Small growers with steep, scattered or wet plots need to spray a crop without carrying a knapsack through it. They want a folding-arm quadcopter frame, fitted out as a crop sprayer, that one person can carry in a car, unfold at the field's edge, fill and fly. The downwash should drive the spray into the leaves. Between flights the operator changes the battery and refills. At the end of the day the tank must drain fully and the aircraft be wiped clean. It works outdoors in dust, sun and its own spray mist, and lands on rough ground.

It is a middle-priced product, sold to people who do their own repairs. The maker is a small metal-machining shop. It can't pay for hardened moulding tools, and two people do all the assembly.

| Need | Target or limit |
|---|---|
| Yearly volume | 150 |
| Diagonal between rotor centres | 1100 mm |
| Liquid carried | 5 litres (5 kg) |
| Largest take-off mass | 13 kg |
| Battery | one six-cell pack, 22.2 V, from 10 Ah; up to 2 kg and 190 x 80 x 65 mm; XT90 plug |
| Endurance | one 10 Ah pack empties a full tank, with a fifth of its charge left |
| Spray rate | at least 1.0 litre a minute |
| Landing | 1 m/s at 13 kg, without damage |
| Folded size in plan | at most 650 x 650 mm |
| Folding | by hand, without tools, while the aircraft stands |
| Clearance above flat ground, ready to fly | at least 45 mm, landing gear apart |
| Filling opening | at least 40 mm |
| Electronics | shut against spray mist |

# The design

**What flight and landing ask**

Hover at 13 kg takes 13 x 9.81 / 4 = 32 N a rotor. I size the arms for twice that, 64 N, to cover gusts and hard steering. For the 1 m/s landing I estimate 470 N a leg, with feet that slide; a drop test must confirm it. That is 4 x 470 / 13 = 145 m/s². With 5 kg of liquid and a 2 kg pack, 6 kg is left for the aircraft.

**Getting 1100 mm into 650**

1. *Arms fold down.* A rigid frame is 778 + 59 = 837 mm square over the motors, even without propellers. Arms that swing sideways would pack as well, but thrust would then pry at a vertical pin and any play would show as droop. Folding down, with the pin below the tube's axis, lets thrust press the joint's butt faces together.

2. *Hinges 258 mm from the centre.* The pin is 382 mm above the floor and the outer arm reaches 333 mm past it, so the folded pod hangs about 49 mm clear. Hinged at the body's wall, 115 mm out, the arm would reach 476 mm and strike the ground. Each hinge is rolled 5 degrees, so that the arm comes down beside its leg.

3. *A screwed collar locks each hinge.* An over-centre latch is quicker, but wear gives it play. The collar bridges fork and tongue and closes on a shoulder. It must move 33 mm to clear the knuckles. A two-start thread of 6 mm lead does that in 5.5 turns; a single start of the same pitch needs 11. The lead angle is about 3.2 degrees, so it locks itself, and an O-ring brakes the last turn. At 64 N the joint bends with 64 x 0.292 = 18.7 N m. Over about 25 mm from pin to upper face that is 750 N, or 19 MPa in the 5 mm dowel in double shear, even without the collar's help. A hard landing bends the joint the other way, with about 0.6 kg x 145 m/s² x 0.29 m = 25 N m from the outer arm's own mass, and there the collar holds it.

4. *Folding propellers.* The blades sweep 596 mm, which leaves 182 mm between neighbours. They turn on steel bushes, with washers for friction, and lie along the folded arm.

**Arms and legs**

5. *Carbon tube, 30 x 28 mm.* Landing governs, not flight: 470 N acts 180 mm outside the body's wall, which is 85 N m, or 132 MPa on 639 mm³. A 25 x 23 tube would see 195 MPa and have 57% of the stiffness.

6. *One strap for three kinds of joint.* Twenty equal 7075 straps hold stubs, leg sockets and motor pods. Two M3 screws at 0.5 N m give about 1.7 kN a strap. Dowels and key screws set the angles, so a replaced arm comes back true.

7. *Legs of 18 x 1.5 mm 6061-T6 tube*, splayed to a stance of about 463 x 371 mm. 470 N x 125 mm / 296 mm³ = 198 MPa, against a yield of about 240. The tank's pull on its bracket, 340 N x 24 mm, can add 28 MPa above it.

**Tank, pack and body in one stack**

8. *Tank between the legs, pack above it, electronics on top.* A pack on the roof would be as easy to reach, but 2 kg would sit about 130 mm higher. The tray slides out aft on two rails. The liquid's middle lies 36 mm forward, which shifts the balance by 5 x 36 / 13 = 14 mm; the rotors trim that.

9. *A rotomoulded polyethylene tank* of about 6 litres inside. Its sump slopes to one drain, its spout stands clear in front, and the pump hangs under a raised rear floor.

10. *The body is one milled 6061 cup, open below.* A box with a lid on top would put its seam where spray settles. The phenolic deck closes the cup from below on a sponge gasket and carries the autopilot and the distribution board, so service means lowering one plate, once the battery, the aerials under it, its outside plugs and the battery socket's two screws are off. A membrane lets the barometer follow the outside air.

**Spraying under the front rotors**

11. *Two nozzles, 820 mm apart, in the downwash.* Each passes about 0.6 litre a minute at 3 bar, 1.2 together.

12. *The drops swing up.* A fixed drop's tip is 400 mm from the hinge pin, which is only 382 mm above the floor, so it would strike the ground as the arm folds. Each turns on a hollow trunnion that also feeds it. A 140 N wave washer holds it: 140 N x 0.2 x 8.5 mm x 2 faces = about 0.5 N m.

**Drive and supply**

| Motion | Needs | Has |
|---|---|---|
| Rotor | about 0.8 N m in full hover | 0.8 rated, 1.3 peak, direct drive; two 6 x 13 x 5 bearings |
| Arm fold, collar, tray, mast | hand force | a stop at each end; the tray, which comes out, stops only when home |
| Nozzle drop | about 0.1 N m to hold its weight | about 0.5 N m |

Hover draws 1700 W / 22.2 V = 77 A, within the port's 90 A. The rotors' supply has no fuse, since a blown one would drop the aircraft.

**Bought parts**

Chiefly motors, speed controllers, blades, carbon tube, autopilot, receiver, satellite unit and mast, pump, nozzles, push-in fittings, connectors, tray catch, rubber feet and fasteners.

**Leads and hoses**

- Power and signal leads run inside each arm, through a 20 x 13 mm passage above the hinge pin that also passes the plug. A coil in the stub lets the deck down 55 mm; another in the arm gives for the fold.
- A rubber bung in each fork shuts the body against spray.
- 8 x 5 mm hose runs outside the two front arms. It bears 7 bar at 50 °C; the pump's bypass opens at 4.

**Making 150 a year**

- Shell, pods, sockets, straps, hubs and brackets: milled, then anodised. Inside corners get radii that a cutter can leave.
- Forks, tongues, collars, rings and adapters: turned. Running faces are hard anodised, and the play allows for the coat.
- Deck, shelf and tray: routed from 2 mm laminate, flat parts only.
- Pod covers, gaskets and foam: laser cut.
- Clips, hose guides and hinge liners: nylon powder printing, with no tool to pay for.
- Legs: bent soft, then aged.
- Tank: one simple two-part mould; the threaded necks are turned and welded in.

**Assembly and service**

1. Fit dowels and light to the shell.
2. Build the four folding arms, push in the stubs and strap them from below.
3. Fit pods, motors, nozzle drops and leg sockets.
4. Build the deck, plug in the arms while it hangs, and close it to a 1.2 mm gap by feeler.
5. Build tank, pump and its hoses, rails and tray with one leg, offer them up, then push up the other legs, tighten the clamps and fit the feet.
6. Connect the arms' hoses, test with water, calibrate, and fit propellers last.

A leg, arm or motor comes off without opening the tank.

**Check against the brief**

- Diagonal, 1100 mm: met, 2 x 550.
- Liquid, 5 litres: met, about 5.5 standing level; air caught above the spout's roof takes the rest.
- Take-off mass, 13 kg: to be weighed. The 5.0 kg mass budget gives 12.0 kg, but the full spray kit, leads and hoses may bring the aircraft near 5.9 kg and the total to 12.9, with the present motors.
- Pack: met as drawn, but stronger motors put its XT90 plug in question, as told below. The tray is 196 x 164 mm, with about 76 mm above it.
- Endurance: met by calculation. 5 / 1.2 = 4.2 minutes at 77 A is 5.4 Ah, of 8 usable; at 1.0 litre a minute it is 6.4.
- Spray rate: not shown yet. The nozzles pass 1.2 litres a minute at 3 bar, but the pump's 1.5 is rated at 24 V and no stated pressure; its flow at 3 bar on 22.2 V must be checked.
- Landing: to be tested. The leg may have less than a tenth in hand, and the battery tray is near its limit. The stub also levers on its root strap with about 3.1 kN, more than the 1.7 kN preload, so that joint may open for a moment; the leg sockets' inner straps see nearly as much. Before the drop test the legs need a thicker wall, the tray a thicker sheet, and these joints larger screws or a longer grip; the added mass must be saved elsewhere. Rough ground, where one foot may strike first or catch, can exceed the 470 N and has still to be worked out.
- Folded size: estimated at 500 x 560 mm, or 540 x 570 mm with the foam blade holders on; to be measured.
- Folding standing, without tools: met, once the drops are swung up and the blades folded back.
- Ground clearance: met, 55 mm under the drain elbow.
- Filling opening: met, 46 mm.
- Full draining: missed while the aircraft stands level. The floors of the spout, of the rear overhang, of the four hollow ears and of the sump round its drain are flat, so the last drops need a tilt. All must fall toward the drain before release. The pump hangs from the overhang's floor and the tank brackets bear on the ears, so level seats for both have to be worked out along with the slopes.
- Spray mist: to be tested on the body, missed in the pods. These have open windows; their speed controllers are potted, but the MR60 plugs are bare and each needs a sealed sleeve.
- Dust, sun and wiping clean: open. Pods and motors can't be wiped inside, so both must bear rinsing, which has to be tested, and sun-proof grades of tank and printed nylon have to be specified.
- Carrying by one person: met, at most 13 - 5 = 8 kg once drained.
- Volume and price: 150 a year suits these processes; not costed. Parts and the two assemblers' hours have to be added up.

Weak spots that must change before release: one rotor peaks at only about 1.3 / 0.8 = 1.6 times its full-load hover, and the motors hover near their rating. With the battery port held to 120 A for ten seconds, all four together lift only about (120 / 77)^(2/3) = 1.3 times the full weight, so a gust could bring the aircraft down on someone. It needs motors that lift twice the full weight and hover well below their rating, and a supply that bears the 77 x 2^1.5 = 218 A they can briefly draw together. The brief's XT90 plug is not rated for that, so the buyer must decide on a larger one; and if mass grows with torque, today's 0.18 kg motors gain 4 x 0.18 x (2 x 0.8 / 1.3 - 1) = 0.17 kg where only 0.1 is free, so the frame must be lightened. None of these changes is in the model yet: it still has the flat tank floors, the bare MR60 plugs, today's legs, tray, straps, motors and supply, the XT90 plug and the unlightened frame. Four rotors leave no spare if one fails, so the autopilot must be held to 5 m/s and fenced at least 30 m from people, and never nearer to them than it flies high; neither limit is set yet. A fall from 30 m takes 2.5 s and carries it 12 m at that speed; the rest allows for wind, for tipping and for the satellite fix.

design.py (build123d, millimetres) builds the pieces and their assembly, and ends with product, the parts list, where each made piece names the folder of its shop programs. Its other words: bodies: what moves as one, the first standing still; joins: how the copies of a body hold; joints: a tree, each at 0 in the pose drawn; stops: copies that meet at the end of a range; followers: pushed along until they touch; cables: drawn only; order: each copy with the way it comes from, and how far; show: about six seconds of the product at work; beside: lies by the product; limbs: a latch, tab or flap that bends as part of its piece; carries: the load of its use; yearly: how many are made in a year; spec: the ratings, loads, sizes and flows of such a product; drives: what moves each axis; tools: tool points with their payload; balances: it walks, flies, swims or balances. Part 1 of 4:

FILE: design.py
"""Folding-arm quadcopter, 1100 mm wheelbase, as a 5 litre crop sprayer."""

import functools
import math
from collections import namedtuple

from build123d import *


# Layout. Arms 1 to 4: front right, front left, rear left, rear right. "Radial" sizes run along an arm from the centre.
ROTOR_R = 1100 / 2
ARM_Z = 392
ARM_ANGLES = (315, 225, 135, 45)
ARMS = range(4)
NOZZLE_ARMS = range(2)
HAND = (1, -1, 1, -1)
TUBE_D, TUBE_WALL = 30, 1  # carbon-epoxy tube, ground outside to 0.05 under at most
BOND = 0.1  # play of a bonded socket
EDGE = 0.5  # lead-in chamfer
M3, M4, M3_CLEAR, M4_CLEAR = 3, 4, 3.4, 4.5
M3_TAPPED = 9  # depth of blind threads
DOWEL_D, DOWEL_L, DOWEL_SEAT, DOWEL_PROUD, TUBE_KEY = 3, 6, 2.98, 1.5, 3.1  # a dowel or key screw clocks each tube in each of its seats

# Shell, deck and gasket
SHELL_HALF, SHELL_FLAT, SHELL_H, SHELL_CHAMFER = 102, 61, 52, 4
SHELL_Z = ARM_Z - 17
SHELL_CORNER = (SHELL_HALF + SHELL_FLAT) / math.sqrt(2)  # radial place of the arm faces
SHELL_WALL, SHELL_ROOF, ARM_WALL, SHELL_FILLET = 1.8, 1.8, 6, 6.5
SADDLE_IN, SADDLE_RIB, SADDLE_WEB = 82, 10, 2  # the arm seats under the roof
RIM_BOSS_H, RIM_BOSS_W, RIM_SCREW_R, CORNER_SCREW_Y = 5, 8, 98.5, 22
DECK_T, GASKET_T, GASKET_SET, GASKET_W = 2, 1.5, 1.2, 7.5
DECK_GASKET_T = 2  # closed-cell sponge, soft enough to seal between the deck's screws
DECK_TOP = SHELL_Z - GASKET_SET
PORT_Y, PORT_Z, PORT_W, PORT_H, PORT_DEEP, PORT_POLES = 32, 8, 22, 11, 15, 11  # XT90 panel socket behind a window in the right wall
PORT_SCREWS, PORT_FLANGE, PORT_RIM, PORT_PAD_T = 30, 5, 2, 4  # it lies on the deck and comes down with it; two screws draw it onto its gasket
PORT_PLAY = 0.3  # a side: the body of the pack's XT90 plug passes wall and gasket, and seats on the socket's face
PORT_WINDOW = (PORT_W + 2 * PORT_PLAY, PORT_H + 2 * PORT_PLAY, 2.2)
LAMP_Z, LAMP_X, LAMP_D, LAMP_RIM_D, LAMP_RIM_T, LAMP_L, LED_D, LED_L = 30, -24, 12, 16, 2, 10, 5, 8.6  # rear wall

# Electronics on the deck
BOARD_HALF, BOARD_FLAT, BOARD_T, BOARD_HOLE = 52, 27, 1.6, 3.2
POST_X, POST_Y, LOW_POST, HIGH_POST = 14, 45, 12, 15
BOARD_Z = DECK_TOP + LOW_POST
BOARD_TOP = BOARD_Z + BOARD_T
SHELF_W, SHELF_L, SHELF_T = 54, 100, 2
SHELF_Z = BOARD_TOP + HIGH_POST
PAD_T, PILOT_W, PILOT_L, PILOT_H = 3, 44, 64, 14
PILOT_Z = SHELF_Z + SHELF_T + PAD_T
Connector = namedtuple("Connector", "radial width height length grip plug_length poles pitch hole")
XT60, XT30, JST_XH = Connector(41, 15.6, 8.2, 17, 7, 16, 2, 7.2, 2.7), Connector(38, 10.2, 5.2, 15, 5, 14, 2, 5, 1.9), Connector(41, 12.4, 6, 11, 5, 8, 4, 2.5, 0.95)
PIN_SETBACK, PLUG_GRIP, PUMP_OUTLET, PILOT_OUTLET = 2, 0.04, 90, 270
OUTLETS = [*[(angle, XT60) for angle in ARM_ANGLES], (PUMP_OUTLET, XT30), (PILOT_OUTLET, JST_XH)]
BATTERY_PADS, BATTERY_HOLE, BATTERY_LEAD = ((45, 6), (45, 19)), 4.4, 6.3  # 8 AWG, soldered under the board
SENSOR_AT, SENSOR_SIZE, LEAD_SKEW = (64, 18.5), (8, 13, 16), 33  # a Hall sensor round the plus lead
RECEIVER_AT, RECEIVER_SIZE = (-76, -10), (26, 44, 12)
PUMP_ESC_AT, PUMP_ESC_SIZE = (0, 83), (26, 18, 9)
Plug = namedtuple("Plug", "width height length depth")
SIGNAL_PLUG, PHASE_PLUG, PHASE_POLES = Plug(8, 4, 5, 4), Plug(20, 8, 12, 6), 6  # JST GH and MR60
PILOT_PORTS = {  # the side of the autopilot, and the place along it
    "arm 1": (0, -24), "service": (0, -12), "satellite": (0, 0), "sensor": (0, 12), "arm 4": (0, 24), "pump": (90, -8), "lamp": (90, 12),
    "arm 3": (180, -24), "receiver": (180, 10), "arm 2": (180, 24), "supply": (270, 0)}

# Through the deck, beside the battery's way out
DECK_SOCKETS = {"pump": (-85, 24), "satellite": (85, -4), "service": (85, -26)}  # M8, four poles
SOCKET_THREAD, SOCKET_PITCH, SOCKET_FACE, SOCKET_BACK, SOCKET_FLATS, PANEL_PLAY = 10, 0.75, 8, 10, 12, 0.2
PLUG_THREAD, PLUG_REACH, PLUG_RING_L, PLUG_BEND, PLUG_ARM, PLUG_D, PLUG_AIM = 8, 6.5, 11, 19, 24, 10, 30
AERIALS, AERIAL_D, AERIAL_L = ((84, 52), (-84, 52)), 9, 50  # they hang under the metal shell, one on each side of the battery
SMA_D, SMA_PITCH, SMA_L, SMA_NUT, SMA_FLATS, SMA_HEAD = 6.35, 0.706, 10, 2, 8, 8  # SMA, 1/4-36
VENT_AT, VENT_HOLE, VENT_DISC = (0, -76), 20, 29  # the shut shell breathes through a membrane, freely enough for the autopilot's barometer

# Satellite and compass unit. Its mast is raised for flight, and lies folded behind the shell
MAST_AT, MAST_FOOT_D, MAST_FOOT_T, MAST_SCREWS, MAST_POST, MAST_PIVOT = (55, 128), 28, 5, 20, 12, 12
MAST_L, MAST_D, MAST_KNUCKLE, MAST_PLATE, MAST_PIN, RAISE = 120, 5, 6, 2, 3, 90
GNSS_D, GNSS_H, DECK_TONGUE_W = 50, 13, 36

# Tube strap: holds stubs in the shell, leg sockets on the stubs and pods on the arms. Strap and clamp screws take 0.5 N m.
STRAP_W, STRAP_R, STRAP_HALF, STRAP_EAR, STRAP_SCREW_Y, STRAP_FILLET = 8, 17.5, 25, 6, 21.5, 2.1
SPLIT = 0.5  # each half stands this far off the tube's axis
FLANGE_T = 5.5
STUB_IN, STUB_BORE = 84, TUBE_D + 0.05  # each stub is bedded in sealant, in the wall and on its leg socket
ROOT_STRAP_R = STUB_IN + STRAP_W / 2

# Folding hinge; x runs outward from the butt faces
HINGE_R, FOLD = 258, 90
HINGE_ROLL = 5  # the arm folds down beside its leg
THREAD_D, THREAD_PITCH, THREAD_STARTS = 35, 3, 2  # the collar screws along the tongue and over the fork's spigot, on a stub trapezoidal thread
THREAD_ROOT, NUT_BORE, NUT_ROOT, THREAD_FLOOR, THREAD_ANGLE = 33.2, 33.5, 35.2, 1.3, 30  # floors of this width leave 0.14 of end play
THREAD_LEAD, SPIGOT_BORE, SPIGOT_PLAY = THREAD_STARTS * THREAD_PITCH, 36, 0.1  # the hard coat on spigot and bore takes half of the play
PIN_D, PIN_L, PIN_DROP, PIN_SEAT, PIN_BORE = 5, 22, 10, 4.97, 5.05  # ISO 2338 dowel, pressed into the fork
KNUCKLE_R, KNUCKLE_ROOM, KNUCKLE_TOP, CHIN_BACK = 5, 5.5, -3, 8.5
TONGUE_W, FORK_GAP, RECESS_FILLET = 10, 10.2, 2.1
WIRE_WAY, WIRE_WAY_Z, HINGE_WEB, HINGE_BORE = (20, 13), 5, 9, 28  # the arm's XT60 plug passes it
ARM_LEAD, SIGNAL_LEAD, LEAD_PITCH = 3.5, 2.2, 5
BUNG_T, BUNG_X, BUNG_GRIP, LINER_T, LINER_PLAY, LINER_SLIT = 3, 2, 0.3, 1.2, 0.15, 2  # the fork's bung shuts the shell; the leads slide in the tongue's liner
FORK_L, FORK_D, FORK_SHOULDER, SHOULDER_D, SHOULDER_L, FORK_SEAT, FORK_SCREW = 54, 33, 24, 39, 16, 22, 36
O_RING_X, O_RING_BORE, O_RING_CORD, O_RING_FLOOR, O_RING_GROOVE = 18, 32, 2, 32.6, 2.8  # it brakes the collar's last turn, and keeps it from shaking loose
TONGUE_L, SLEEVE_D, TONGUE_THREAD, TONGUE_SEAT = 61, 33, 46, 22
COLLAR_L, COLLAR_D, GRIP_D, GRIP_L, FLUTES, FLUTE_R, FLUTE_DEEP = 44, 40, 45, 14, 8, 6, 2
COLLAR_TRAVEL, COLLAR_BORE_L, KEY_HOLE = 33, 30, 3.2
COLLAR_STOP = COLLAR_L - FORK_SHOULDER + COLLAR_TRAVEL
STOP_D, STOP_BORE, STOP_L = 39, SLEEVE_D + BOND, TONGUE_L - COLLAR_STOP  # a ring ends the collar's travel; its screw also keys the tube
TONGUE_SCREW = COLLAR_STOP + STOP_L / 2
CLIP_W, CLIP_T, CLIP_R = 7, 2, SHOULDER_D / 2 + BOND
JAW_TOP, JAW_H, JAW_PAST, JAW_STEM = -29, 12, 31, 12  # the jaws reach JAW_PAST degrees past the folded collar's middle
JAW_ROOT, JAW_TIP, JAW_SHIFT = 6.5, 3.5, 2  # they taper, so that they bend evenly
JAW_PRELOAD = 0.6  # they stand this far inboard of it, and draw the arm onto its stop
JAW_X = PIN_DROP + FORK_SCREW - JAW_PRELOAD
STUB_L = HINGE_R - FORK_SEAT - STUB_IN

# Motor pod; x runs outward from the motor's axis
POD_NOSE, POD_NOSE_HALF, POD_WAIST, POD_BACK, POD_END = 41, 18, 20, -48, -85
POD_TOP, POD_BOTTOM, POD_WALL, POD_ROOF, POD_CORNER, POD_FILLET, POD_BLEND = 18, -19, 1.5, 3, 3, 6.2, 8.2
POD_STRAPS = (-80, -58)
POD_KEY_X = sum(POD_STRAPS) / 2
POD_WINDOW_X, POD_WINDOW_L, POD_WINDOW_H, POD_WINDOW_R, POD_WINDOW_Z = 2, 28, 18, 5.5, -3
POD_WIRE_D, PHASE_X, PHASE_SLOT, SHAFT_ROOM = 22, -20, (14, 6), 12
PHASE_WINDOW = (10, 23, 2.6)  # the motor's MR60 plug passes it, and the motor's base covers it
COVER_T, COVER_SCREWS, COVER_BOSS = 1.5, ((-44.5, 21.5), (36.5, 15)), (8.5, 13)
COVER_DRAIN_X, COVER_DRAIN_D = -39, 5
ESC_X, ESC_SIZE = -10, (44, 30, 10)
ARM_TUBE_L = ROTOR_R + POD_BACK - HINGE_R - TONGUE_SEAT

# Outrunner 5015; z from its mounting face
BELL_D, BELL_WALL, BELL_SKIRT, BELL_TOP, BELL_ROOF, VENTS, VENT_Z, VENT_H, VENT_W = 59, 1.8, 4, 27, 2, 8, 21, 3.6, 16
MOTOR_H, SEAT_D, PILOT_D, BASE_T, MOTOR_PCD, PROP_SCREW_Y = 34, 20, 4, 3, 25, 6
STATOR_D, STACK_Z, STACK_H, SLOTS, YOKE_D, MAGNETS, AIR_GAP = 50, 5.5, 15, 24, 31, 28, 0.4
SHAFT_D, BEARING_D, BEARING_W, BEARING_Z, SPIGOT_D = 6, 13, 5, (2, 18), 17  # 686 bearings

# Folding propeller; the blades sweep 596
TIP_R, PIVOT_R, ROOT_R, ROOT_T, ROOT_L = 298, 18, 8, 7, 12
HUB_T, HUB_W, HUB_BLOCK, HUB_FILLET = 2.5, 20, 18, 2
BUSH_D, BUSH_PLAY, BUSH_BORE = 6, 0.04, 4.1  # each blade turns on a steel bush
SHIM_D, SHIM_BORE, SHIM_T, RUBBER_T, RUBBER_SET = 12, 6.4, 0.5, 1.5, 1.2  # two nylon shims and a squeezed rubber washer set its friction
HUB_GAP = ROOT_T + 2 * SHIM_T + RUBBER_SET
HUB_H = 2 * HUB_T + HUB_GAP
PROP_PITCH = 178  # 7 inches
BLADE_STEP, BLADE_EDGE, BLADE_CAMBER = 15, 0.5, 0.16
AEROFOIL = ((0, 0), (0.04, 1.55), (0.5, 0.8), (1, 0))  # poles of each side: share of the chord, share of the thickness
BLADE_ROWS = (  # radius, leading edge, trailing edge, thickness, share of the full pitch angle
    (28, 7.3, -7.3, 6.2, 0), (43, 9, -11, 5.8, 0.25), (58, 13, -24, 5.2, 0.6), (73, 15.5, -35, 4.7, 0.9), (88, 16, -37, 4.3, 1),
    (178, 13.5, -25, 3, 1), (283, 9, -12, 1.7, 1), (TIP_R, 7, -10, 1.2, 1))
HOLDER_T, HOLDER_FOOT, HOLDER_TOP, HOLDER_CORNER = 20, (39, -30), (34, 88), 4  # foam blade holder: half width and height of its corners, from the arm's axis
HOLDER_BORE, HOLDER_THROAT, HOLDER_SLOT = TUBE_D - 1, 20, (56, 5)
HOLDER_SLIT = 1  # the beam reaches the slot from the top edge
HOLDERS_AT = [(x, y) for x in (-41, 41) for y in (330, 455)]

# Legs
LEG_R, LEG_D, LEG_WALL, LEG_TOP, KNEE_Z, KNEE_R = 174, 18, 1.5, ARM_Z - 20, 251, 54
FOOT_X, FOOT_Y, FOOT_D, FOOT_L, FOOT_T = 232, 185, 22, 16, 3
LEG_XY = LEG_R / math.sqrt(2)
LEG_SPREAD = math.hypot(FOOT_X - LEG_XY, FOOT_Y - LEG_XY)
LEG_SPLAY = round(math.degrees(math.atan2(LEG_SPREAD, KNEE_Z)))
LEG_TOE = 45 - round(math.degrees(math.atan2(FOOT_Y - LEG_XY, FOOT_X - LEG_XY)))  # turned off the arm's line
KNEE_TANGENT = KNEE_R * math.tan(math.radians(LEG_SPLAY / 2))
THIGH_L = LEG_TOP - KNEE_Z - KNEE_TANGENT
SHIN_L = (KNEE_Z - FOOT_D / 2 * math.sin(math.radians(LEG_SPLAY))) / math.cos(math.radians(LEG_SPLAY)) - FOOT_T - KNEE_TANGENT
SOCKET_D, SOCKET_W, SOCKET_NECK, SOCKET_END, LEG_STRAPS = 23, 24, -23, -52, (-8, 8)
LEG_BORE, LEG_KEY_Z, SOCKET_KEY_X = LEG_D + 0.2, -32, 4
LUG_REACH, LUG_W, LUG_H, LUG_SCREW, SLIT_W, LUG_FILLET = 20, 11, 10, 15.5, 1.5, 3.2  # the slit clamp of sockets and brackets
SAW_D, SAW_Y = 40, 25  # the slitting saw and its path
BRACKET_TAB_T, BRACKET_TAB_W = 4, 14

# Tank, rotomoulded
TANK_WALL, TANK_FILLET, LIQUID_AT = 2.5, 8, (0, -36, 209)  # the last is the middle of 5 litres
TANK_HALF, TANK_FRONT, TANK_CHIN, TANK_TOP, TANK_BELT = 94, -160, -154, 287, 188
TANK_BACK, SUMP_Y, SUMP_Z, SUMP_HALF = 132, 5, 95, 20
TANK_STEP, OVERHANG_Z, STEP_BLEND = 66, 250, 4  # behind the step only a shallow overhang is left, with the pump under it
BULGE_ROWS, BULGE_BACK, BULGE_FILLET = ((80, -88, 183, 281), (122, -66, 214, 243)), 56, 6  # x, front, bottom, top
RECESS_W, RECESS_FRONT, RECESS_DEEP, RECESS_DRAFT = 96, -137, 5, 40
SPOUT_W, SPOUT_Y, SPOUT_Z, SPOUT_H, SPOUT_FILLET, SPOUT_BLEND = 73, -208, 250, 24, 6, 3
NECK_D, NECK_PITCH, NECK_TOP, MOUTH_D = 56, 3, 292, 46
DRAIN_D, DRAIN_PITCH, DRAIN_END, DRAIN_BORE = 26, 2, 82, 17
SPOUT_TOP, WELD_FLANGE, NECK_WALL = SPOUT_Z + SPOUT_H, 2, 2  # both threaded necks are spin-welded in
EAR_XY, EAR_W, EAR_Z, EAR_T, EAR_FILLET, EAR_HOLE = 106, 23, 271, 13, 3.5, 6.5  # the holes let the moulding stray by 1.2 at each ear; their lock nuts take 0.5 N m
WASHER_D, WASHER_BORE, WASHER_T = 12, 4.3, 1  # ISO 7093 M4
BRACKET_REACH = (LEG_XY - EAR_XY) * math.sqrt(2)
CAP_D, CAP_H, CAP_TOP, CAP_VENT, SEAL_T, SEAL_SET = 63, 19, 3, 6, 3, 2.65
CAP_FLUTES, CAP_FLUTE_R, CAP_FLUTE_DEEP, CAP_FLUTE_L = 16, 4, 1.4, 12
DRAIN_CAP_D, DRAIN_CAP_H, DRAIN_CAP_FLOOR, DRAIN_SEAL_T, DRAIN_SEAL_SET = 32, 18, 6, 4, 3.3
RELIEF_PITCHES, THREAD_CLEAR = 1.5, 0.5  # thread reliefs of necks and caps
G18_D, G18_PITCH, G18_L = 9.73, 0.907, 6  # G1/8
STRAINER_D, STRAINER_L, STRAINER_SEAT, STRAINER_RIM, STRAINER_RIM_T = 14, 30, 6, 19, 1.5  # its rim lies between neck and seal
INSERT_D, INSERT_L, INSERT_HOLE = 5, 8, 9.5  # M4 inserts are melted into blind pockets, round which the wall stays shut
INSERT_CLEAR = 6  # holes in the rails and the pump's foot let the moulding stray by 1 at each insert

# Battery tray
TRAY_HALF, TRAY_FRONT, TRAY_L, TRAY_T, TRAY_STOP = 82, -76, 196, 2, 6
SLOT_ROWS, SLOT_PITCH, SLOT_W, SLOT_L, SLOT_X, SHORT_SLOT_L, SLOT_R = 5, 38, 15, 54, 45, 14, 3.5
RAIL_IN, RAIL_OUT, RAIL_BASE, RAIL_LIP, RAIL_LIP_IN, TRAY_PLAY = 62, 86, 5, 2, 78, 0.5
SIDE_PLAY = 0.8  # a side: the tank under the rails shrinks in the cold
RAIL_L = TRAY_L - TRAY_STOP
RAIL_Y, RAIL_Z = TRAY_FRONT + RAIL_L / 2, TANK_TOP
RAIL_NOSE, RAMP_DEEP, RAMP_ANGLE = 9, 4.2, 30  # the nose lifts the catch's pin as the tray is pushed home
RAIL_WINDOW, RAIL_WINDOW_Y = (48, 8), 28
RAIL_SINK_D, RAIL_SINK = 12, 2.5  # the rails are set against the tray before their screws are tightened
RAIL_SCREW_X, RAIL_SCREW_Y, CATCH_X, CATCH_Y = 69, 62, 68, 89  # x from the aircraft's middle, y from the rail's
CATCH_THREAD, CATCH_PITCH, CATCH_PIN, CATCH_LIFT = 8, 0.75, 4, 4
CATCH_HOLE, SEAT_HOLE, SEAT_RIM, SEAT_H = 5.8, 11, 16, 3  # a metal seat carries the catch's thread
TRAY_Z = RAIL_Z + RAIL_BASE

# Spray system
HOSE_D, HOSE_BORE, FITTING_D, FITTING_GRIP, RELEASE_L = 8, 5, 14, 14, 2.5  # 8 mm push-in fittings
ELBOW_DROP, ELBOW_REACH, ELBOW_FLATS, ELBOW_HEX = 11, 24, 13, 4
PUMP_Y, PUMP_SCREW_X, PUMP_SCREW_Z, PUMP_AXIS, PUMP_PORT_X, PUMP_PORT_Z, PUMP_FOOT_T, MOUNT_T = 101, 26, 16, 24, 40, -38, 3, 3
PUMP_Z = OVERHANG_Z - MOUNT_T
TEE_AT, TEE_REACH = (26, -166, 175), 27
UNION_X, UNION_Z, UNION_L = -70, -29, 38
DROP_X, DROP_D, DROP_BORE, NOZZLE_Z = 30, 16, 14, -186
NOZZLE_D, NOZZLE_L, VALVE_Z, VALVE_D, VALVE_L, TIP_CAP_D, TIP_CAP_L = 19, 40, -15, 24, 38, 27, 22  # each fan stands across the flight
WING_SPAN, ADAPTER_D, ADAPTER_T, ADAPTER_L, ADAPTER_BORE, ADAPTER_TAPPED = 33, 21, 5, 12, 8.8, 9
NOZZLE_NUT_T, NOZZLE_NUT_ROOM = 3, 4  # the nozzle is turned into line, then locked and sealed by this nut
GUIDE_R, GUIDE_W, GUIDE_T, GUIDE_EYE_Z, GUIDE_PLAY = 360, 8, 1.6, -30, 0.2

# Each drop swings up beside its arm, so that the arm folds while the aircraft stands; y runs along the hollow trunnion that feeds it
STOW, STOW_SKEW, STOW_Z = 90, 30, -36
BOSS_D, BOSS_SEAT, BOSS_END, BOSS_HEAD_R, BOSS_HEAD_T = 21, -12, -27, 9, 10
CHEEK_HALF, CHEEK_T, CHEEK_ROUND = 10, 8, 10.5  # the socket's shoulder stops on its bottom and on its side
CHEEK_PLATE, CHEEK_PLATE_T = ((10.5, 19), (1, 19), (-17, 9)), 4
TRUNNION_D, TRUNNION_PLAY, TRUNNION_END = 14, 0.1, 17.5  # the hard coat on trunnion and cheek takes half of the play
WAVE_D, WAVE_T, WAVE_H, WAVE_BITE, THRUST_T = 20, 0.4, 1, 0.1, 0.5  # the wave washer's 140 N hold the drop with 0.5 N m
CIRCLIP_T, CIRCLIP_FLOOR, CIRCLIP_GROOVE, CIRCLIP_D = 1, 13.4, 1.1, 18  # DIN 471 14 x 1
CHEEK_OUT = BOSS_HEAD_T / 2 + CHEEK_T
CIRCLIP_Y = CHEEK_OUT + WAVE_H + 2 * THRUST_T
DROP_L = STOW_Z + BOSS_SEAT - NOZZLE_Z - NOZZLE_NUT_ROOM

ON = (Align.CENTER, Align.CENTER, Align.MIN)
UNDER = (Align.CENTER, Align.CENTER, Align.MAX)
SIDES = (1, -1)


def turned(x, y, degrees):
    a = math.radians(degrees)
    return x * math.cos(a) - y * math.sin(a), x * math.sin(a) + y * math.cos(a)


def four_times(points, first=0):
    return [turned(x, y, first + 90 * k) for k in range(4) for x, y in points]


def octagon(half, flat):
    return four_times([(half, -flat), (half, flat)])


def inset_octagon(inset):
    return octagon(SHELL_HALF - inset, SHELL_FLAT - inset * math.tan(math.pi / 8))


def corners_at(sketch, points):
    return [v for v in sketch.vertices() if any(math.dist((v.X, v.Y), p) < 0.01 for p in points)]


def rectangle_on(plane, u0, u1, v0, v1):
    with BuildSketch(plane) as outline:
        with Locations(((u0 + u1) / 2, (v0 + v1) / 2)):
            Rectangle(u1 - u0, v1 - v0)
    return outline.sketch


def revolved(profile, axis=Axis.Z):
    """A turned body from its (radius, place along the axis) outline."""
    with BuildPart() as body:
        with BuildSketch(Plane.XZ):
            Polygon(*(profile if axis == Axis.Z else [(x, r) for r, x in profile]), align=None)
        revolve(axis=axis)
    return body.part


def ring(outside, inside, height):
    with BuildPart() as body:
        Cylinder(outside / 2, height, align=ON)
        Cylinder(inside / 2, height, align=ON, mode=Mode.SUBTRACT)
    return body.part


def lead_in(d):
    """The chamfer at the mouth of a bore that runs toward +z."""
    return revolved([(0, 0), (d / 2 + EDGE, 0), (d / 2 - EDGE, 2 * EDGE), (0, 2 * EDGE)])


DECK_SCREWS = four_times([(RIM_SCREW_R, 0)]) + four_times([(SHELL_CORNER - ARM_WALL / 2, s * CORNER_SCREW_Y) for s in SIDES], 45)
ROOT_SCREWS = four_times([(ROOT_STRAP_R, s * STRAP_SCREW_Y) for s in SIDES], 45)
ROOT_KEYS = [turned(ROOT_STRAP_R, hand * (TUBE_D - TUBE_WALL) / 2 * math.sin(math.radians(HINGE_ROLL)), angle) for hand, angle in zip(HAND, ARM_ANGLES)]
POSTS = [(sx * POST_X, sy * POST_Y) for sx in SIDES for sy in SIDES]
MAST_HOLES = [(MAST_AT[0], MAST_AT[1] + s * MAST_SCREWS / 2) for s in SIDES]
COVER_HOLES = [(x, s * y) for x, y in COVER_SCREWS for s in SIDES]
BACK_HOLES, NOSE_HOLES = COVER_HOLES[:2], COVER_HOLES[2:]
POD_STRAP_HOLES = [(x, s * STRAP_SCREW_Y) for x in POD_STRAPS for s in SIDES]
LEG_STRAP_HOLES = [(x, s * STRAP_SCREW_Y) for x in LEG_STRAPS for s in SIDES]
MOTOR_HOLES = four_times([(MOTOR_PCD / 2, 0)], 45)
PIVOTS = [(s * PIVOT_R, 0) for s in SIDES]
PROP_HOLES = [(0, s * PROP_SCREW_Y) for s in SIDES]
EARS = four_times([(EAR_XY, -EAR_XY)])
RAIL_INSERTS = [(sx * RAIL_SCREW_X, RAIL_Y + sy * RAIL_SCREW_Y) for sx in SIDES for sy in SIDES]
PUMP_HOLES = [(sx * PUMP_SCREW_X, sz * PUMP_SCREW_Z) for sx in SIDES for sz in SIDES]
PUMP_INSERTS = [(x, PUMP_Y + z) for x, z in PUMP_HOLES]


# Body


def shell_room(level):
    """The shell's pocket in plan: at the "rim", between the four arm "saddles", or under the "roof", inside the chamfer."""
    inner = SHELL_HALF - SHELL_WALL - RIM_BOSS_H * (level == "roof")
    top, foot = RIM_BOSS_W / 2, RIM_BOSS_W / 2 + RIM_BOSS_H
    boss = [] if level == "roof" else [(inner, -foot), (inner - RIM_BOSS_H, -top), (inner - RIM_BOSS_H, top), (inner, foot)]
    reach = (SHELL_CORNER - ARM_WALL) * math.sqrt(2) - inner if level == "rim" else inner - STRAP_HALF * math.sqrt(2)
    saddle = [] if level == "rim" else [turned(SADDLE_IN, s * STRAP_HALF, 45) for s in (-1, 1)]
    with BuildSketch() as room:
        Polygon(*four_times([*boss, (inner, reach), *saddle, (reach, inner)]), align=None)
        fillet(corners_at(room, four_times([*boss[::3], (inner, reach), (reach, inner)])), SHELL_FILLET)
        if saddle:
            pocket_in, pocket_out = SADDLE_IN + SADDLE_RIB, SHELL_CORNER - ARM_WALL
            with PolarLocations((pocket_in + pocket_out) / 2, 4, start_angle=45):
                RectangleRounded(pocket_out - pocket_in, 2 * (STRAP_HALF - SADDLE_WEB), SHELL_FILLET)
    return room.sketch


SHELL_LEVELS = {"rim": ARM_Z - SHELL_Z + SPLIT, "saddles": SHELL_H - SHELL_CHAMFER - SHELL_ROOF / 2, "roof": SHELL_H - SHELL_ROOF}


def make_shell():
    axis_z = ARM_Z - SHELL_Z
    with BuildPart() as shell:
        with BuildSketch():
            Polygon(*inset_octagon(0), align=None)
        extrude(amount=SHELL_H)
        chamfer(shell.edges().group_by(Axis.Z)[-1], SHELL_CHAMFER)
        for level, depth in SHELL_LEVELS.items():
            extrude(shell_room(level), amount=depth, mode=Mode.SUBTRACT)
        for angle in ARM_ANGLES:
            with Locations(Rot(0, 0, angle) * Pos(STUB_IN, 0, axis_z) * Rot(0, 90, 0)):
                Cylinder(STUB_BORE / 2, SHELL_CORNER, align=ON, mode=Mode.SUBTRACT)
                Cylinder(HINGE_BORE / 2, SADDLE_RIB, mode=Mode.SUBTRACT)
                add(Pos(0, 0, SHELL_CORNER - STUB_IN) * Rot(180, 0, 0) * lead_in(STUB_BORE), mode=Mode.SUBTRACT)
        with Locations(*DECK_SCREWS):
            Cylinder(M3 / 2, M3_TAPPED, align=ON, mode=Mode.SUBTRACT)
        with Locations(*[(x, y, axis_z + SPLIT) for x, y in ROOT_SCREWS]):
            Cylinder(M3 / 2, M3_TAPPED, align=ON, mode=Mode.SUBTRACT)
        with Locations(*[(x, y, axis_z) for x, y in ROOT_KEYS]):
            Cylinder(DOWEL_SEAT / 2, TUBE_D / 2 + DOWEL_L, align=ON, mode=Mode.SUBTRACT)
        with BuildSketch(Plane.YZ.offset(SHELL_HALF)):
            with Locations((PORT_Y, PORT_Z)):
                RectangleRounded(*PORT_WINDOW)
                with GridLocations(PORT_SCREWS, 0, 2, 1):
                    Circle(M3_CLEAR / 2)
        extrude(amount=-SHELL_WALL, mode=Mode.SUBTRACT)
        with BuildSketch(Plane.XZ.offset(-SHELL_HALF)):
            with Locations((LAMP_X, LAMP_Z)):
                Circle(LAMP_D / 2)
        extrude(amount=SHELL_WALL, mode=Mode.SUBTRACT)
    return shell.part


def make_deck_gasket():
    with BuildPart() as gasket:
        with BuildSketch():
            Polygon(*inset_octagon(0), align=None)
            Polygon(*inset_octagon(GASKET_W), align=None, mode=Mode.SUBTRACT)
            with Locations(*DECK_SCREWS):
                Circle(M3 / 2 + 0.1, mode=Mode.SUBTRACT)
        extrude(amount=DECK_GASKET_T)
    return gasket.part


def make_deck():
    with BuildPart() as deck:
        with BuildSketch() as plan:
            Polygon(*inset_octagon(0), align=None)
            with Locations((MAST_AT[0], MAST_AT[1] / 2)):
                SlotCenterToCenter(MAST_AT[1], DECK_TONGUE_W, rotation=90)
            fillet([v for v in plan.vertices() if abs(abs(v.X - MAST_AT[0]) - DECK_TONGUE_W / 2) < 0.01 and 0 < v.Y <= SHELL_HALF + 0.01], 8)
            with Locations(*DECK_SCREWS, *POSTS, *MAST_HOLES):
                Circle(M3_CLEAR / 2, mode=Mode.SUBTRACT)
            with Locations(VENT_AT):
                Circle(VENT_HOLE / 2, mode=Mode.SUBTRACT)
            with Locations(*DECK_SOCKETS.values()):
                Circle((SOCKET_THREAD + PANEL_PLAY) / 2, mode=Mode.SUBTRACT)
            with Locations(*AERIALS):
                Circle((SMA_D + PANEL_PLAY) / 2, mode=Mode.SUBTRACT)
        extrude(amount=DECK_T)
    return deck.part


def port_flange(hole):
    with BuildSketch() as flange:
        RectangleRounded(PORT_SCREWS + 7, PORT_H + 2 * PORT_RIM, 3)
        with GridLocations(PORT_SCREWS, 0, 2, 1):
            Circle(hole / 2, mode=Mode.SUBTRACT)
    return flange.sketch


def make_port_gasket():
    with BuildPart() as gasket:
        with BuildSketch():
            add(port_flange(M3_CLEAR))
            RectangleRounded(*PORT_WINDOW, mode=Mode.SUBTRACT)
        extrude(amount=GASKET_T)
    return gasket.part


def make_port_pad():
    with BuildPart() as pad:
        with BuildSketch():
            RectangleRounded(PORT_DEEP - PORT_FLANGE - 1, PORT_W - 4, 2)
        extrude(amount=PORT_PAD_T)
    return pad.part


def make_distribution_board():
    with BuildPart() as board:
        with BuildSketch():
            Polygon(*octagon(BOARD_HALF, BOARD_FLAT), align=None)
            with Locations(*POSTS):
                Circle(BOARD_HOLE / 2, mode=Mode.SUBTRACT)
            with Locations(*BATTERY_PADS):
                Circle(BATTERY_HOLE / 2, mode=Mode.SUBTRACT)
            for angle, kind in OUTLETS:
                with Locations(Rot(0, 0, angle) * Pos(kind.radial + PIN_SETBACK, 0)), GridLocations(0, kind.pitch, 1, kind.poles):
                    Circle(kind.hole / 2, mode=Mode.SUBTRACT)
        extrude(amount=BOARD_T)
    return board.part


def make_shelf():
    with BuildPart() as shelf:
        with BuildSketch():
            RectangleRounded(SHELF_W, SHELF_L, 8)
            with Locations(*POSTS):
                Circle(M3_CLEAR / 2, mode=Mode.SUBTRACT)
        extrude(amount=SHELF_T)
    return shelf.part


def make_autopilot_pad():
    with BuildPart() as pad:
        with BuildSketch():
            RectangleRounded(PILOT_W - 4, PILOT_L - 4, 4)
        extrude(amount=PAD_T)
    return pad.part


REFLECTOR = [(0, LAMP_RIM_T), (LAMP_RIM_D / 2 - 1, LAMP_RIM_T), (LAMP_RIM_D / 2, LAMP_RIM_T - 1), (LAMP_RIM_D / 2, 0),
             ((LAMP_D - BOND) / 2, 0), ((LAMP_D - BOND) / 2, EDGE - LAMP_L), ((LAMP_D - BOND) / 2 - EDGE, -LAMP_L), (0, -LAMP_L)]


def make_light_reflector():
    with BuildPart() as reflector:
        add(revolved(REFLECTOR))
        with Locations((0, 0, -LAMP_L)):
            Cylinder((LED_D + BOND) / 2, LED_L, align=ON, mode=Mode.SUBTRACT)
    return reflector.part


# Arms


def make_tube_strap():
    with BuildPart() as strap:
        with BuildSketch(Plane.YZ) as section:
            Circle(STRAP_R)
            with Locations((0, SPLIT)):
                Rectangle(2 * STRAP_HALF, STRAP_EAR, align=(Align.CENTER, Align.MIN))
                Rectangle(2 * STRAP_HALF, 2 * STRAP_R, align=(Align.CENTER, Align.MAX), mode=Mode.SUBTRACT)
            fillet(section.vertices().group_by(Axis.Y)[1].sort_by(Axis.X)[1:-1], STRAP_FILLET)
            Circle(TUBE_D / 2, mode=Mode.SUBTRACT)
        extrude(amount=STRAP_W / 2, both=True)
        with GridLocations(0, 2 * STRAP_SCREW_Y, 1, 2):
            Cylinder(M3_CLEAR / 2, STRAP_R, align=ON, mode=Mode.SUBTRACT)
    return strap.part


def carbon_tube(length, holes):
    """holes: each one's place along the tube, and its angle from +z about the tube's axis."""
    with BuildPart() as tube:
        with BuildSketch(Plane.YZ):
            Circle(TUBE_D / 2)
            Circle(TUBE_D / 2 - TUBE_WALL, mode=Mode.SUBTRACT)
        extrude(amount=length)
        with Locations(*[Pos(x, 0, 0) * Rot(angle, 0, 0) for x, angle in holes]):
            Cylinder(TUBE_KEY / 2, TUBE_D, align=ON, mode=Mode.SUBTRACT)
    return tube.part


def make_root_stub():
    """A slot for the shell's dowel, a hole for the fork's screw, and one for the leg socket's dowel on either hand."""
    with BuildPart() as stub:
        add(carbon_tube(STUB_L, [(HINGE_R - FORK_SCREW - STUB_IN, -90), *[(LEG_R - hand * SOCKET_KEY_X - STUB_IN, 180 + hand * HINGE_ROLL) for hand in SIDES]]))
        with BuildSketch():
            SlotCenterToCenter(STRAP_W + 1, TUBE_KEY)
        extrude(amount=TUBE_D, mode=Mode.SUBTRACT)
    return stub.part


def make_arm_tube():
    """It is turned over for the other hand; the pod's lower key hole is a drain."""
    return carbon_tube(ARM_TUBE_L, [*[(TONGUE_SCREW - TONGUE_SEAT, -hand * (90 + HINGE_ROLL)) for hand in SIDES], *[(ARM_TUBE_L - POD_BACK + POD_KEY_X, angle) for angle in (0, 180)]])


def socket_bore(length, seat):
    """The inside of a hinge fitting, from its mouth: tube socket, shoulder and wire room."""
    r = (TUBE_D + BOND) / 2
    return [(r + EDGE, length), (r, length - EDGE), (r, seat), (HINGE_BORE / 2, seat), (HINGE_BORE / 2, HINGE_WEB)]


SPIGOT_R, GROOVE_ENDS = (SPIGOT_BORE - SPIGOT_PLAY) / 2, (O_RING_X - O_RING_GROOVE / 2, O_RING_X + O_RING_GROOVE / 2)
O_RING_SEAT = [(SPIGOT_R, GROOVE_ENDS[0]), *[(O_RING_FLOOR / 2, x) for x in GROOVE_ENDS], (SPIGOT_R, GROOVE_ENDS[1])]
FORK_OUTSIDE = [(SPIGOT_R, -KNUCKLE_R), (SPIGOT_R, FORK_SHOULDER), (SHOULDER_D / 2, FORK_SHOULDER),
                (SHOULDER_D / 2, FORK_SHOULDER + SHOULDER_L), (FORK_D / 2, FORK_SHOULDER + SHOULDER_L + (SHOULDER_D - FORK_D) / 2),
                (FORK_D / 2, FORK_L - EDGE), (FORK_D / 2 - EDGE, FORK_L)]
TONGUE_OUTSIDE = [(THREAD_D / 2, -KNUCKLE_R), (THREAD_D / 2, TONGUE_THREAD), (SLEEVE_D / 2, TONGUE_THREAD + (THREAD_D - SLEEVE_D) / 2),
                  (SLEEVE_D / 2, TONGUE_L - EDGE), (SLEEVE_D / 2 - EDGE, TONGUE_L)]
FORK_KNUCKLES = [(FORK_GAP / 2, PIN_L / 2), (-PIN_L / 2, -FORK_GAP / 2)]
TONGUE_KNUCKLES = [(-TONGUE_W / 2, TONGUE_W / 2)]


def wire_way(plane, grown=0):
    with BuildSketch(plane) as way:
        SlotOverall(*[size + 2 * grown for size in WIRE_WAY])
    return way.sketch


WIRE_MOUTH = Plane.YZ.shift_origin((0, 0, WIRE_WAY_Z))


def hinge_fitting(outside, bore, knuckles, pin_hole, screw):
    """One half of the hinge, with its butt face on x = 0 and its tube toward +x. screw: its place, side and hole."""
    chin = -PIN_DROP - KNUCKLE_ROOM
    with BuildPart() as knuckle_stock:
        with BuildSketch(Plane.XZ) as side:
            Polygon((-KNUCKLE_R, chin), (CHIN_BACK, chin), (CHIN_BACK, KNUCKLE_R - PIN_DROP), (-KNUCKLE_R, KNUCKLE_R - PIN_DROP), align=None)
            fillet(side.vertices().group_by(Axis.X)[0], KNUCKLE_R)
        extrude(amount=THREAD_D, both=True)
    with BuildPart() as waste:
        with BuildSketch(Plane.YZ) as recess:
            with Locations((0, KNUCKLE_TOP)):
                Rectangle(2 * THREAD_D, THREAD_D, align=(Align.CENTER, Align.MAX))
            for y0, y1 in knuckles:
                with Locations(((y0 + y1) / 2, KNUCKLE_TOP)):
                    Rectangle(y1 - y0, KNUCKLE_TOP - chin, align=(Align.CENTER, Align.MAX), mode=Mode.SUBTRACT)
            fillet(corners_at(recess, [(y, KNUCKLE_TOP) for pair in knuckles for y in pair]), RECESS_FILLET)
        extrude(amount=KNUCKLE_ROOM)
        extrude(rectangle_on(Plane.YZ, -THREAD_D, THREAD_D, -THREAD_D, chin), amount=CHIN_BACK)
        extrude(rectangle_on(Plane.YZ, -THREAD_D, THREAD_D, -THREAD_D, THREAD_D), amount=-KNUCKLE_R)
        for y0, y1 in knuckles:
            add(knuckle_stock.part & extrude(rectangle_on(Plane.YZ, y0, y1, -THREAD_D, 0), amount=-KNUCKLE_R, mode=Mode.PRIVATE), mode=Mode.SUBTRACT)
    with BuildPart() as fitting:
        add(revolved([(0, -KNUCKLE_R), *outside, *bore, (0, HINGE_WEB)], Axis.X))
        add(waste.part, mode=Mode.SUBTRACT)
        extrude(wire_way(WIRE_MOUTH), amount=HINGE_WEB, mode=Mode.SUBTRACT)
        extrude(wire_way(WIRE_MOUTH, EDGE), amount=EDGE, taper=45, mode=Mode.SUBTRACT)
        with Locations(Pos(0, 0, -PIN_DROP) * Rot(90, 0, 0)):
            Cylinder(pin_hole / 2, 2 * THREAD_D, mode=Mode.SUBTRACT)
        with Locations(Pos(screw[0], 0, 0) * Rot(-90 * screw[1], 0, 0)):
            Cylinder(screw[2] / 2, THREAD_D, align=ON, mode=Mode.SUBTRACT)
    return fitting.part


def make_hinge_fork():
    return hinge_fitting([FORK_OUTSIDE[0], *O_RING_SEAT, *FORK_OUTSIDE[1:]], socket_bore(FORK_L, FORK_SEAT), FORK_KNUCKLES, PIN_SEAT, (FORK_SCREW, -1, M3))


def thread_grooves(floor, crest, first, last):
    """One turn of a groove at each pitch along z; each begins on +x."""
    depth = (crest - floor) / 2 + math.copysign(0.2, crest - floor)
    flare = abs(depth) * math.tan(math.radians(THREAD_ANGLE / 2))
    with BuildPart() as turn:
        with BuildLine() as path:
            Helix(THREAD_LEAD, THREAD_LEAD, floor / 2)
        with BuildSketch(Plane.XZ):
            half = [(floor / 2, THREAD_FLOOR / 2), (floor / 2 + depth, THREAD_FLOOR / 2 + flare)]
            Polygon(*half, *[(r, -z) for r, z in half[::-1]], align=None)
        sweep(path=path.line, is_frenet=True)
    return [Pos(0, 0, first + n * THREAD_PITCH) * turn.part for n in range(math.ceil((last - first) / THREAD_PITCH) + 1)]


def tongue_blank():
    return hinge_fitting(TONGUE_OUTSIDE, socket_bore(TONGUE_L, TONGUE_SEAT), TONGUE_KNUCKLES, PIN_BORE, (TONGUE_SCREW, 1, KEY_HOLE))


def make_hinge_tongue():
    with BuildPart() as tongue:
        add(tongue_blank())
        for groove in thread_grooves(THREAD_ROOT, THREAD_D, -THREAD_LEAD, TONGUE_THREAD):
            add(Rot(0, 90, 0) * groove, mode=Mode.SUBTRACT, clean=False)
    return tongue.part


def make_hinge_bung():  # knifed open as far as its holes, and laid round the leads
    with BuildPart() as bung:
        with BuildSketch():
            add(wire_way(Plane.XY, BUNG_GRIP))
            Circle(SIGNAL_LEAD / 2, mode=Mode.SUBTRACT)
            with GridLocations(2 * LEAD_PITCH, 0, 2, 1):
                Circle(ARM_LEAD / 2, mode=Mode.SUBTRACT)
        extrude(amount=BUNG_T)
    return bung.part


def make_hinge_liner():
    """A sleeve with rounded mouths; its slit springs open over the leads."""
    with BuildPart() as liner:
        extrude(wire_way(Plane.XY, -LINER_PLAY), amount=HINGE_WEB)
        extrude(wire_way(Plane.XY, -LINER_PLAY - LINER_T), amount=HINGE_WEB, mode=Mode.SUBTRACT)
        fillet([edge for face in liner.faces().filter_by(Plane.XY) for edge in face.inner_wires()[0].edges()], 0.75 * LINER_T)
        Box(LINER_SLIT, WIRE_WAY[1], HINGE_WEB, align=(Align.CENTER, Align.MIN, Align.MIN), mode=Mode.SUBTRACT)
    return liner.part


STOP_OUTSIDE = [(STOP_D / 2 - 1, STOP_L), (STOP_D / 2, STOP_L - 1), (STOP_D / 2, 0)]
STOP_INSIDE = [(STOP_BORE / 2 + EDGE, STOP_L), (STOP_BORE / 2, STOP_L - EDGE), (STOP_BORE / 2, 0)]


def make_stop_ring():
    with BuildPart() as stop:
        add(revolved([*STOP_INSIDE[::-1], *STOP_OUTSIDE], Axis.X))
        with Locations(Pos(STOP_L / 2, 0, 0) * Rot(-90, 0, 0)):
            Cylinder(M3 / 2, STOP_D, align=ON, mode=Mode.SUBTRACT)
    return stop.part


COLLAR_OUTSIDE = [(COLLAR_D / 2 - EDGE, 0), (COLLAR_D / 2, EDGE), (COLLAR_D / 2, COLLAR_L - GRIP_L - (GRIP_D - COLLAR_D) / 2),
                  (GRIP_D / 2, COLLAR_L - GRIP_L), (GRIP_D / 2, COLLAR_L - 2), (GRIP_D / 2 - 2, COLLAR_L)]
COLLAR_BORE = [(SPIGOT_BORE / 2 + EDGE, 0), (SPIGOT_BORE / 2, EDGE), (SPIGOT_BORE / 2, COLLAR_BORE_L - (SPIGOT_BORE - NUT_BORE) / 2), (NUT_BORE / 2, COLLAR_BORE_L)]
NUT_GROOVE_Z = FORK_SHOULDER - THREAD_PITCH / 2


def make_lock_collar():
    with BuildPart() as collar:
        add(revolved([*COLLAR_BORE[::-1], *COLLAR_OUTSIDE, (NUT_BORE / 2, COLLAR_L)]))
        with PolarLocations(GRIP_D / 2 - FLUTE_DEEP + FLUTE_R, FLUTES, start_angle=180 / FLUTES):
            Cylinder(FLUTE_R, COLLAR_L, align=ON, mode=Mode.SUBTRACT)
        for groove in thread_grooves(NUT_ROOT, NUT_BORE, NUT_GROOVE_Z, COLLAR_L):
            add(groove, mode=Mode.SUBTRACT, clean=False)
    return collar.part


def make_arm_clip():
    """A ring on the fork, with two sprung jaws under it that snap round the folded collar."""
    reach = COLLAR_D / 2 + JAW_ROOT
    with BuildPart() as clip:
        with BuildSketch(Plane.YZ):
            Circle(CLIP_R + CLIP_T)
            Rectangle(JAW_STEM, JAW_H - JAW_TOP, align=(Align.CENTER, Align.MAX))
            Circle(CLIP_R, mode=Mode.SUBTRACT)
        extrude(amount=CLIP_W / 2, both=True)
        with BuildSketch(Plane.XY.offset(JAW_TOP)):
            with Locations((JAW_X, 0)):
                with Locations((-JAW_SHIFT, 0)):
                    Circle(reach - JAW_SHIFT)
                Circle(COLLAR_D / 2, mode=Mode.SUBTRACT)
                Polygon((0, 0), *[turned(3 * reach, 0, s * (90 - JAW_PAST)) for s in (-1, 1)], align=None, mode=Mode.SUBTRACT)
                with Locations(*[turned((COLLAR_D + JAW_TIP) / 2, 0, s * (90 - JAW_PAST)) for s in SIDES]):
                    Circle(JAW_TIP / 2)
            Rectangle(JAW_X - reach + JAW_ROOT / 2, JAW_STEM, align=(Align.MIN, Align.CENTER))
        extrude(amount=-JAW_H)
        with Locations(Rot(-90, 0, 0)):
            Cylinder(M3_CLEAR / 2, SHOULDER_D, align=ON, mode=Mode.SUBTRACT)
    return clip.part


def make_hose_guide():
    """A ring that is bonded on the arm, with an eye for the hose."""
    bore = TUBE_D / 2 + GUIDE_PLAY
    with BuildPart() as guide:
        with BuildSketch(Plane.YZ):
            Circle(bore + GUIDE_T)
            Rectangle(3 * GUIDE_T, -GUIDE_EYE_Z, align=(Align.CENTER, Align.MAX))
            with Locations((0, GUIDE_EYE_Z)):
                Circle(HOSE_D / 2 + GUIDE_PLAY + GUIDE_T)
                Circle(HOSE_D / 2 + GUIDE_PLAY, mode=Mode.SUBTRACT)
            Circle(bore, mode=Mode.SUBTRACT)
        extrude(amount=GUIDE_W / 2, both=True)
    return guide.part


# Motor pods and propeller hubs


def pod_plan():
    half = [(POD_BACK, STRAP_HALF), (POD_WAIST, STRAP_HALF), (POD_NOSE, POD_NOSE_HALF)]
    with BuildSketch() as plan:
        Polygon(*[(x, -y) for x, y in half], *half[::-1], align=None)
        fillet(plan.vertices().group_by(Axis.X)[-1], POD_CORNER)
    return plan.sketch

def make_motor_pod():
    back, side, nose = POD_BACK + POD_WALL, STRAP_HALF - POD_WALL, POD_NOSE - POD_WALL
    (rear, front), taper = COVER_BOSS, (STRAP_HALF - POD_NOSE_HALF) / (POD_NOSE - POD_WAIST)
    shoulder = side - (nose - front - POD_WAIST) * taper
    room = [(back, side - rear), (back + rear, side), (POD_WAIST, side), (nose - front, shoulder), (nose, shoulder - front)]
    with BuildPart() as pod:
        extrude(Pos(0, 0, POD_BOTTOM) * pod_plan(), amount=POD_TOP - POD_BOTTOM)
        with BuildSketch(Plane.YZ.offset(POD_BACK)) as saddle:
            Circle(STRAP_R)
            with Locations((0, SPLIT)):
                Rectangle(2 * STRAP_HALF, FLANGE_T, align=(Align.CENTER, Align.MIN))
                Rectangle(2 * STRAP_HALF, 2 * STRAP_R, align=(Align.CENTER, Align.MAX), mode=Mode.SUBTRACT)
            fillet(saddle.vertices().group_by(Axis.Y)[1].sort_by(Axis.X)[1:-1], POD_BLEND)
            Circle(TUBE_D / 2, mode=Mode.SUBTRACT)
        extrude(amount=POD_END - POD_BACK)
        with BuildSketch(Plane.XY.offset(POD_BOTTOM)) as pocket:
            Polygon(*[(x, -y) for x, y in room], *room[::-1], align=None)
            fillet(pocket.vertices(), POD_FILLET)
        extrude(amount=POD_TOP - POD_ROOF - POD_BOTTOM, mode=Mode.SUBTRACT)
        with BuildSketch(Plane.XZ):
            with Locations((POD_WINDOW_X, POD_WINDOW_Z)):
                RectangleRounded(POD_WINDOW_L, POD_WINDOW_H, POD_WINDOW_R)
        extrude(amount=STRAP_HALF, both=True, mode=Mode.SUBTRACT)
        with BuildSketch(Plane.YZ.offset(POD_BACK)):
            Circle(POD_WIRE_D / 2)
        extrude(amount=POD_WALL, mode=Mode.SUBTRACT)
        with BuildSketch(Plane.XY.offset(POD_TOP)):
            Circle(SHAFT_ROOM / 2)
            with Locations(*MOTOR_HOLES):
                Circle(M3_CLEAR / 2)
            with Locations((PHASE_X, 0)):
                RectangleRounded(*PHASE_WINDOW)
        extrude(amount=-POD_ROOF, mode=Mode.SUBTRACT)
        with Locations(*[(x, y, POD_BOTTOM) for x, y in COVER_HOLES], *[(x, y, SPLIT) for x, y in POD_STRAP_HOLES]):
            Cylinder(M3 / 2, M3_TAPPED, align=ON, mode=Mode.SUBTRACT)
        with Locations((POD_KEY_X, 0, 0)):
            Cylinder(M3 / 2, POD_TOP, align=ON, mode=Mode.SUBTRACT)
    return pod.part


def make_pod_cover():
    with BuildPart() as cover:
        with BuildSketch():
            add(pod_plan())
            with Locations(*COVER_HOLES):
                Circle(M3_CLEAR / 2, mode=Mode.SUBTRACT)
            with Locations((COVER_DRAIN_X, 0)):
                Circle(COVER_DRAIN_D / 2, mode=Mode.SUBTRACT)
        extrude(amount=COVER_T)
    return cover.part


def hub_plate():
    with BuildSketch() as plate:
        SlotCenterToCenter(2 * PIVOT_R, HUB_W)
    return plate.sketch


def hub_holes():
    with BuildSketch() as holes:
        with Locations(*PIVOTS):
            Circle(BUSH_D / 2)
        with Locations(*PROP_HOLES):
            Circle(M3_CLEAR / 2)
        Circle(PILOT_D / 2 + 0.05)
    return holes.sketch


def make_hub_base():
    with BuildPart() as hub:
        extrude(hub_plate(), amount=HUB_T)
        with BuildSketch(Plane.XY.offset(HUB_T)):
            RectangleRounded(HUB_BLOCK, HUB_W, HUB_FILLET)
        extrude(amount=HUB_GAP)
        extrude(hub_holes(), amount=HUB_T + HUB_GAP, mode=Mode.SUBTRACT)
    return hub.part


def make_hub_cap():
    with BuildPart() as cap:
        extrude(hub_plate(), amount=HUB_T)
        extrude(hub_holes(), amount=HUB_T, mode=Mode.SUBTRACT)
    return cap.part


BUSH_R = (BUSH_D - BUSH_PLAY) / 2
BUSH_OUTSIDE = [(BUSH_R - 0.3, HUB_H), (BUSH_R, HUB_H - 0.3), (BUSH_R, 0)]


def make_pivot_bush():
    return revolved([(BUSH_BORE / 2, HUB_H), *BUSH_OUTSIDE, (BUSH_BORE / 2, 0)])


def make_blade_holder():
    """It is pushed down over the arm tube, and the tips of both folded blades are stuck into its slot."""
    with BuildPart() as holder:
        with BuildSketch() as outline:
            Polygon(*[(s * x, y) for s, corners in ((1, (HOLDER_FOOT, HOLDER_TOP)), (-1, (HOLDER_TOP, HOLDER_FOOT))) for x, y in corners], align=None)
            fillet(outline.vertices(), HOLDER_CORNER)
            Circle(HOLDER_BORE / 2, mode=Mode.SUBTRACT)
            throat = [(HOLDER_THROAT / 2, 0), (HOLDER_THROAT / 2, -HOLDER_BORE / 2), (TUBE_D / 2 + 1, HOLDER_FOOT[1])]
            Polygon(*[(-x, y) for x, y in throat], *throat[::-1], align=None, mode=Mode.SUBTRACT)
            with Locations((0, POD_TOP + MOTOR_H + HUB_T + ROOT_T / 2)):
                SlotOverall(*HOLDER_SLOT, mode=Mode.SUBTRACT)
                Rectangle(HOLDER_SLIT, HOLDER_TOP[1], align=(Align.CENTER, Align.MIN), mode=Mode.SUBTRACT)
        extrude(amount=HOLDER_T)
    return holder.part


def blade_stop_angle():
    """How far a blade swings before its root meets a corner of the hub's block."""
    x, y = HUB_BLOCK / 2 - HUB_FILLET - PIVOT_R, HUB_W / 2 - HUB_FILLET
    return round(math.degrees(math.atan2(y, x) - math.asin((ROOT_R + HUB_FILLET) / math.hypot(x, y))), 1)


# Legs


def slit_clamp(outside):
    """A clamp ring round a leg in plan, with its lug toward +y."""
    with BuildSketch() as plan:
        Circle(outside / 2)
        Rectangle(LUG_W, LUG_REACH, align=(Align.CENTER, Align.MIN))
        fillet(plan.vertices().group_by(Axis.Y)[-2], LUG_FILLET)
    return plan.sketch


def clamp_cuts(z):
    """Sawn slit, clearance hole and thread of a clamp whose lug begins at z."""
    with BuildPart() as cuts:
        with BuildSketch(Plane.YZ):
            with Locations((SAW_Y, z + LUG_H / 2)):
                SlotCenterToCenter(LUG_H, SAW_D, rotation=90)
        extrude(amount=SLIT_W / 2, both=True)
        with Locations(Pos(0, LUG_SCREW, z + LUG_H / 2) * Rot(0, 90, 0)):
            Cylinder(M3_CLEAR / 2, LUG_W, align=ON)
            Cylinder(M3 / 2, LUG_W, align=UNDER)
    return cuts.part


def make_leg_socket():
    with BuildPart() as socket:
        with BuildSketch(Plane.YZ):
            half = [(STRAP_HALF, -SPLIT), (STRAP_HALF, -SPLIT - FLANGE_T), (STRAP_R, -SPLIT - FLANGE_T), (SOCKET_D / 2 + 1, SOCKET_NECK)]
            Polygon(*[(-y, z) for y, z in half], *half[::-1], align=None)
            Circle(TUBE_D / 2, mode=Mode.SUBTRACT)
        extrude(amount=SOCKET_W / 2, both=True)
        fillet([e for e in socket.edges().filter_by(Axis.X) if abs(abs(e.center().Y) - STRAP_R) < 0.01], LUG_FILLET)
        with BuildSketch(Plane.XY.offset(SOCKET_END)):
            Circle(SOCKET_D / 2)
        extrude(amount=SOCKET_NECK - SOCKET_END)
        extrude(Pos(0, 0, SOCKET_END) * slit_clamp(SOCKET_D), amount=LUG_H)
        with Locations((0, 0, LEG_TOP - ARM_Z)):
            Cylinder(LEG_BORE / 2, -SOCKET_END, align=UNDER, mode=Mode.SUBTRACT)
        add(Pos(0, 0, SOCKET_END) * lead_in(LEG_BORE), mode=Mode.SUBTRACT)
        with Locations((SOCKET_KEY_X, 0, 0)):
            Cylinder(DOWEL_SEAT / 2, ARM_Z - LEG_TOP, align=UNDER, mode=Mode.SUBTRACT)
        with Locations(Pos(0, 0, LEG_KEY_Z) * Rot(90, 0, 0)):
            Cylinder(M3 / 2, SOCKET_D, align=ON, mode=Mode.SUBTRACT)
        add(clamp_cuts(SOCKET_END), mode=Mode.SUBTRACT)
        with Locations(*LEG_STRAP_HOLES):
            Cylinder(M3 / 2, -SOCKET_NECK, align=UNDER, mode=Mode.SUBTRACT)
    return socket.part


def make_tank_bracket():
    with BuildPart() as bracket:
        extrude(slit_clamp(SOCKET_D), amount=LUG_H)
        with BuildSketch() as tab:
            Circle(SOCKET_D / 2)
            with Locations((0, -BRACKET_REACH / 2)):
                SlotCenterToCenter(BRACKET_REACH, BRACKET_TAB_W, rotation=90)
            fillet([v for v in tab.vertices() if -SOCKET_D / 2 < v.Y < 0 and abs(abs(v.X) - BRACKET_TAB_W / 2) < 0.01], LUG_FILLET)
            with Locations((0, -BRACKET_REACH)):
                Circle(M4_CLEAR / 2, mode=Mode.SUBTRACT)
        extrude(amount=BRACKET_TAB_T)
        Cylinder(LEG_BORE / 2, LUG_H, align=ON, mode=Mode.SUBTRACT)
        add(lead_in(LEG_BORE), mode=Mode.SUBTRACT)
        add(clamp_cuts(0), mode=Mode.SUBTRACT)
    return bracket.part


LEG_KEYS, LEG_KEY_AT = [hand * (90 - LEG_TOE) for hand in SIDES], LEG_TOP - ARM_Z - LEG_KEY_Z  # a hole for the key screw on either hand


def make_leg():
    with BuildPart() as leg:
        with BuildLine(Plane.XZ) as path:
            Line((0, 0), (0, -THIGH_L))
            JernArc((0, -THIGH_L), (0, -1), KNEE_R, LEG_SPLAY)
            PolarLine((KNEE_R * (1 - math.cos(math.radians(LEG_SPLAY))), -THIGH_L - KNEE_R * math.sin(math.radians(LEG_SPLAY))), SHIN_L, LEG_SPLAY - 90)
        with BuildSketch():
            Circle(LEG_D / 2)
            Circle(LEG_D / 2 - LEG_WALL, mode=Mode.SUBTRACT)
        sweep(path=path.line)
        with Locations(*[Pos(0, 0, -LEG_KEY_AT) * Rot(0, 0, angle) * Rot(0, 90, 0) for angle in LEG_KEYS]):
            Cylinder(KEY_HOLE / 2, LEG_D, align=ON, mode=Mode.SUBTRACT)
    return leg.part


# Tank and tray


def faceted(corners, radius, inset):
    with BuildPart() as body:
        ConvexPolyhedron(corners)
        if inset:
            offset(amount=-inset, kind=Kind.INTERSECTION)
        fillet(body.edges(), radius - inset)
    return body.part
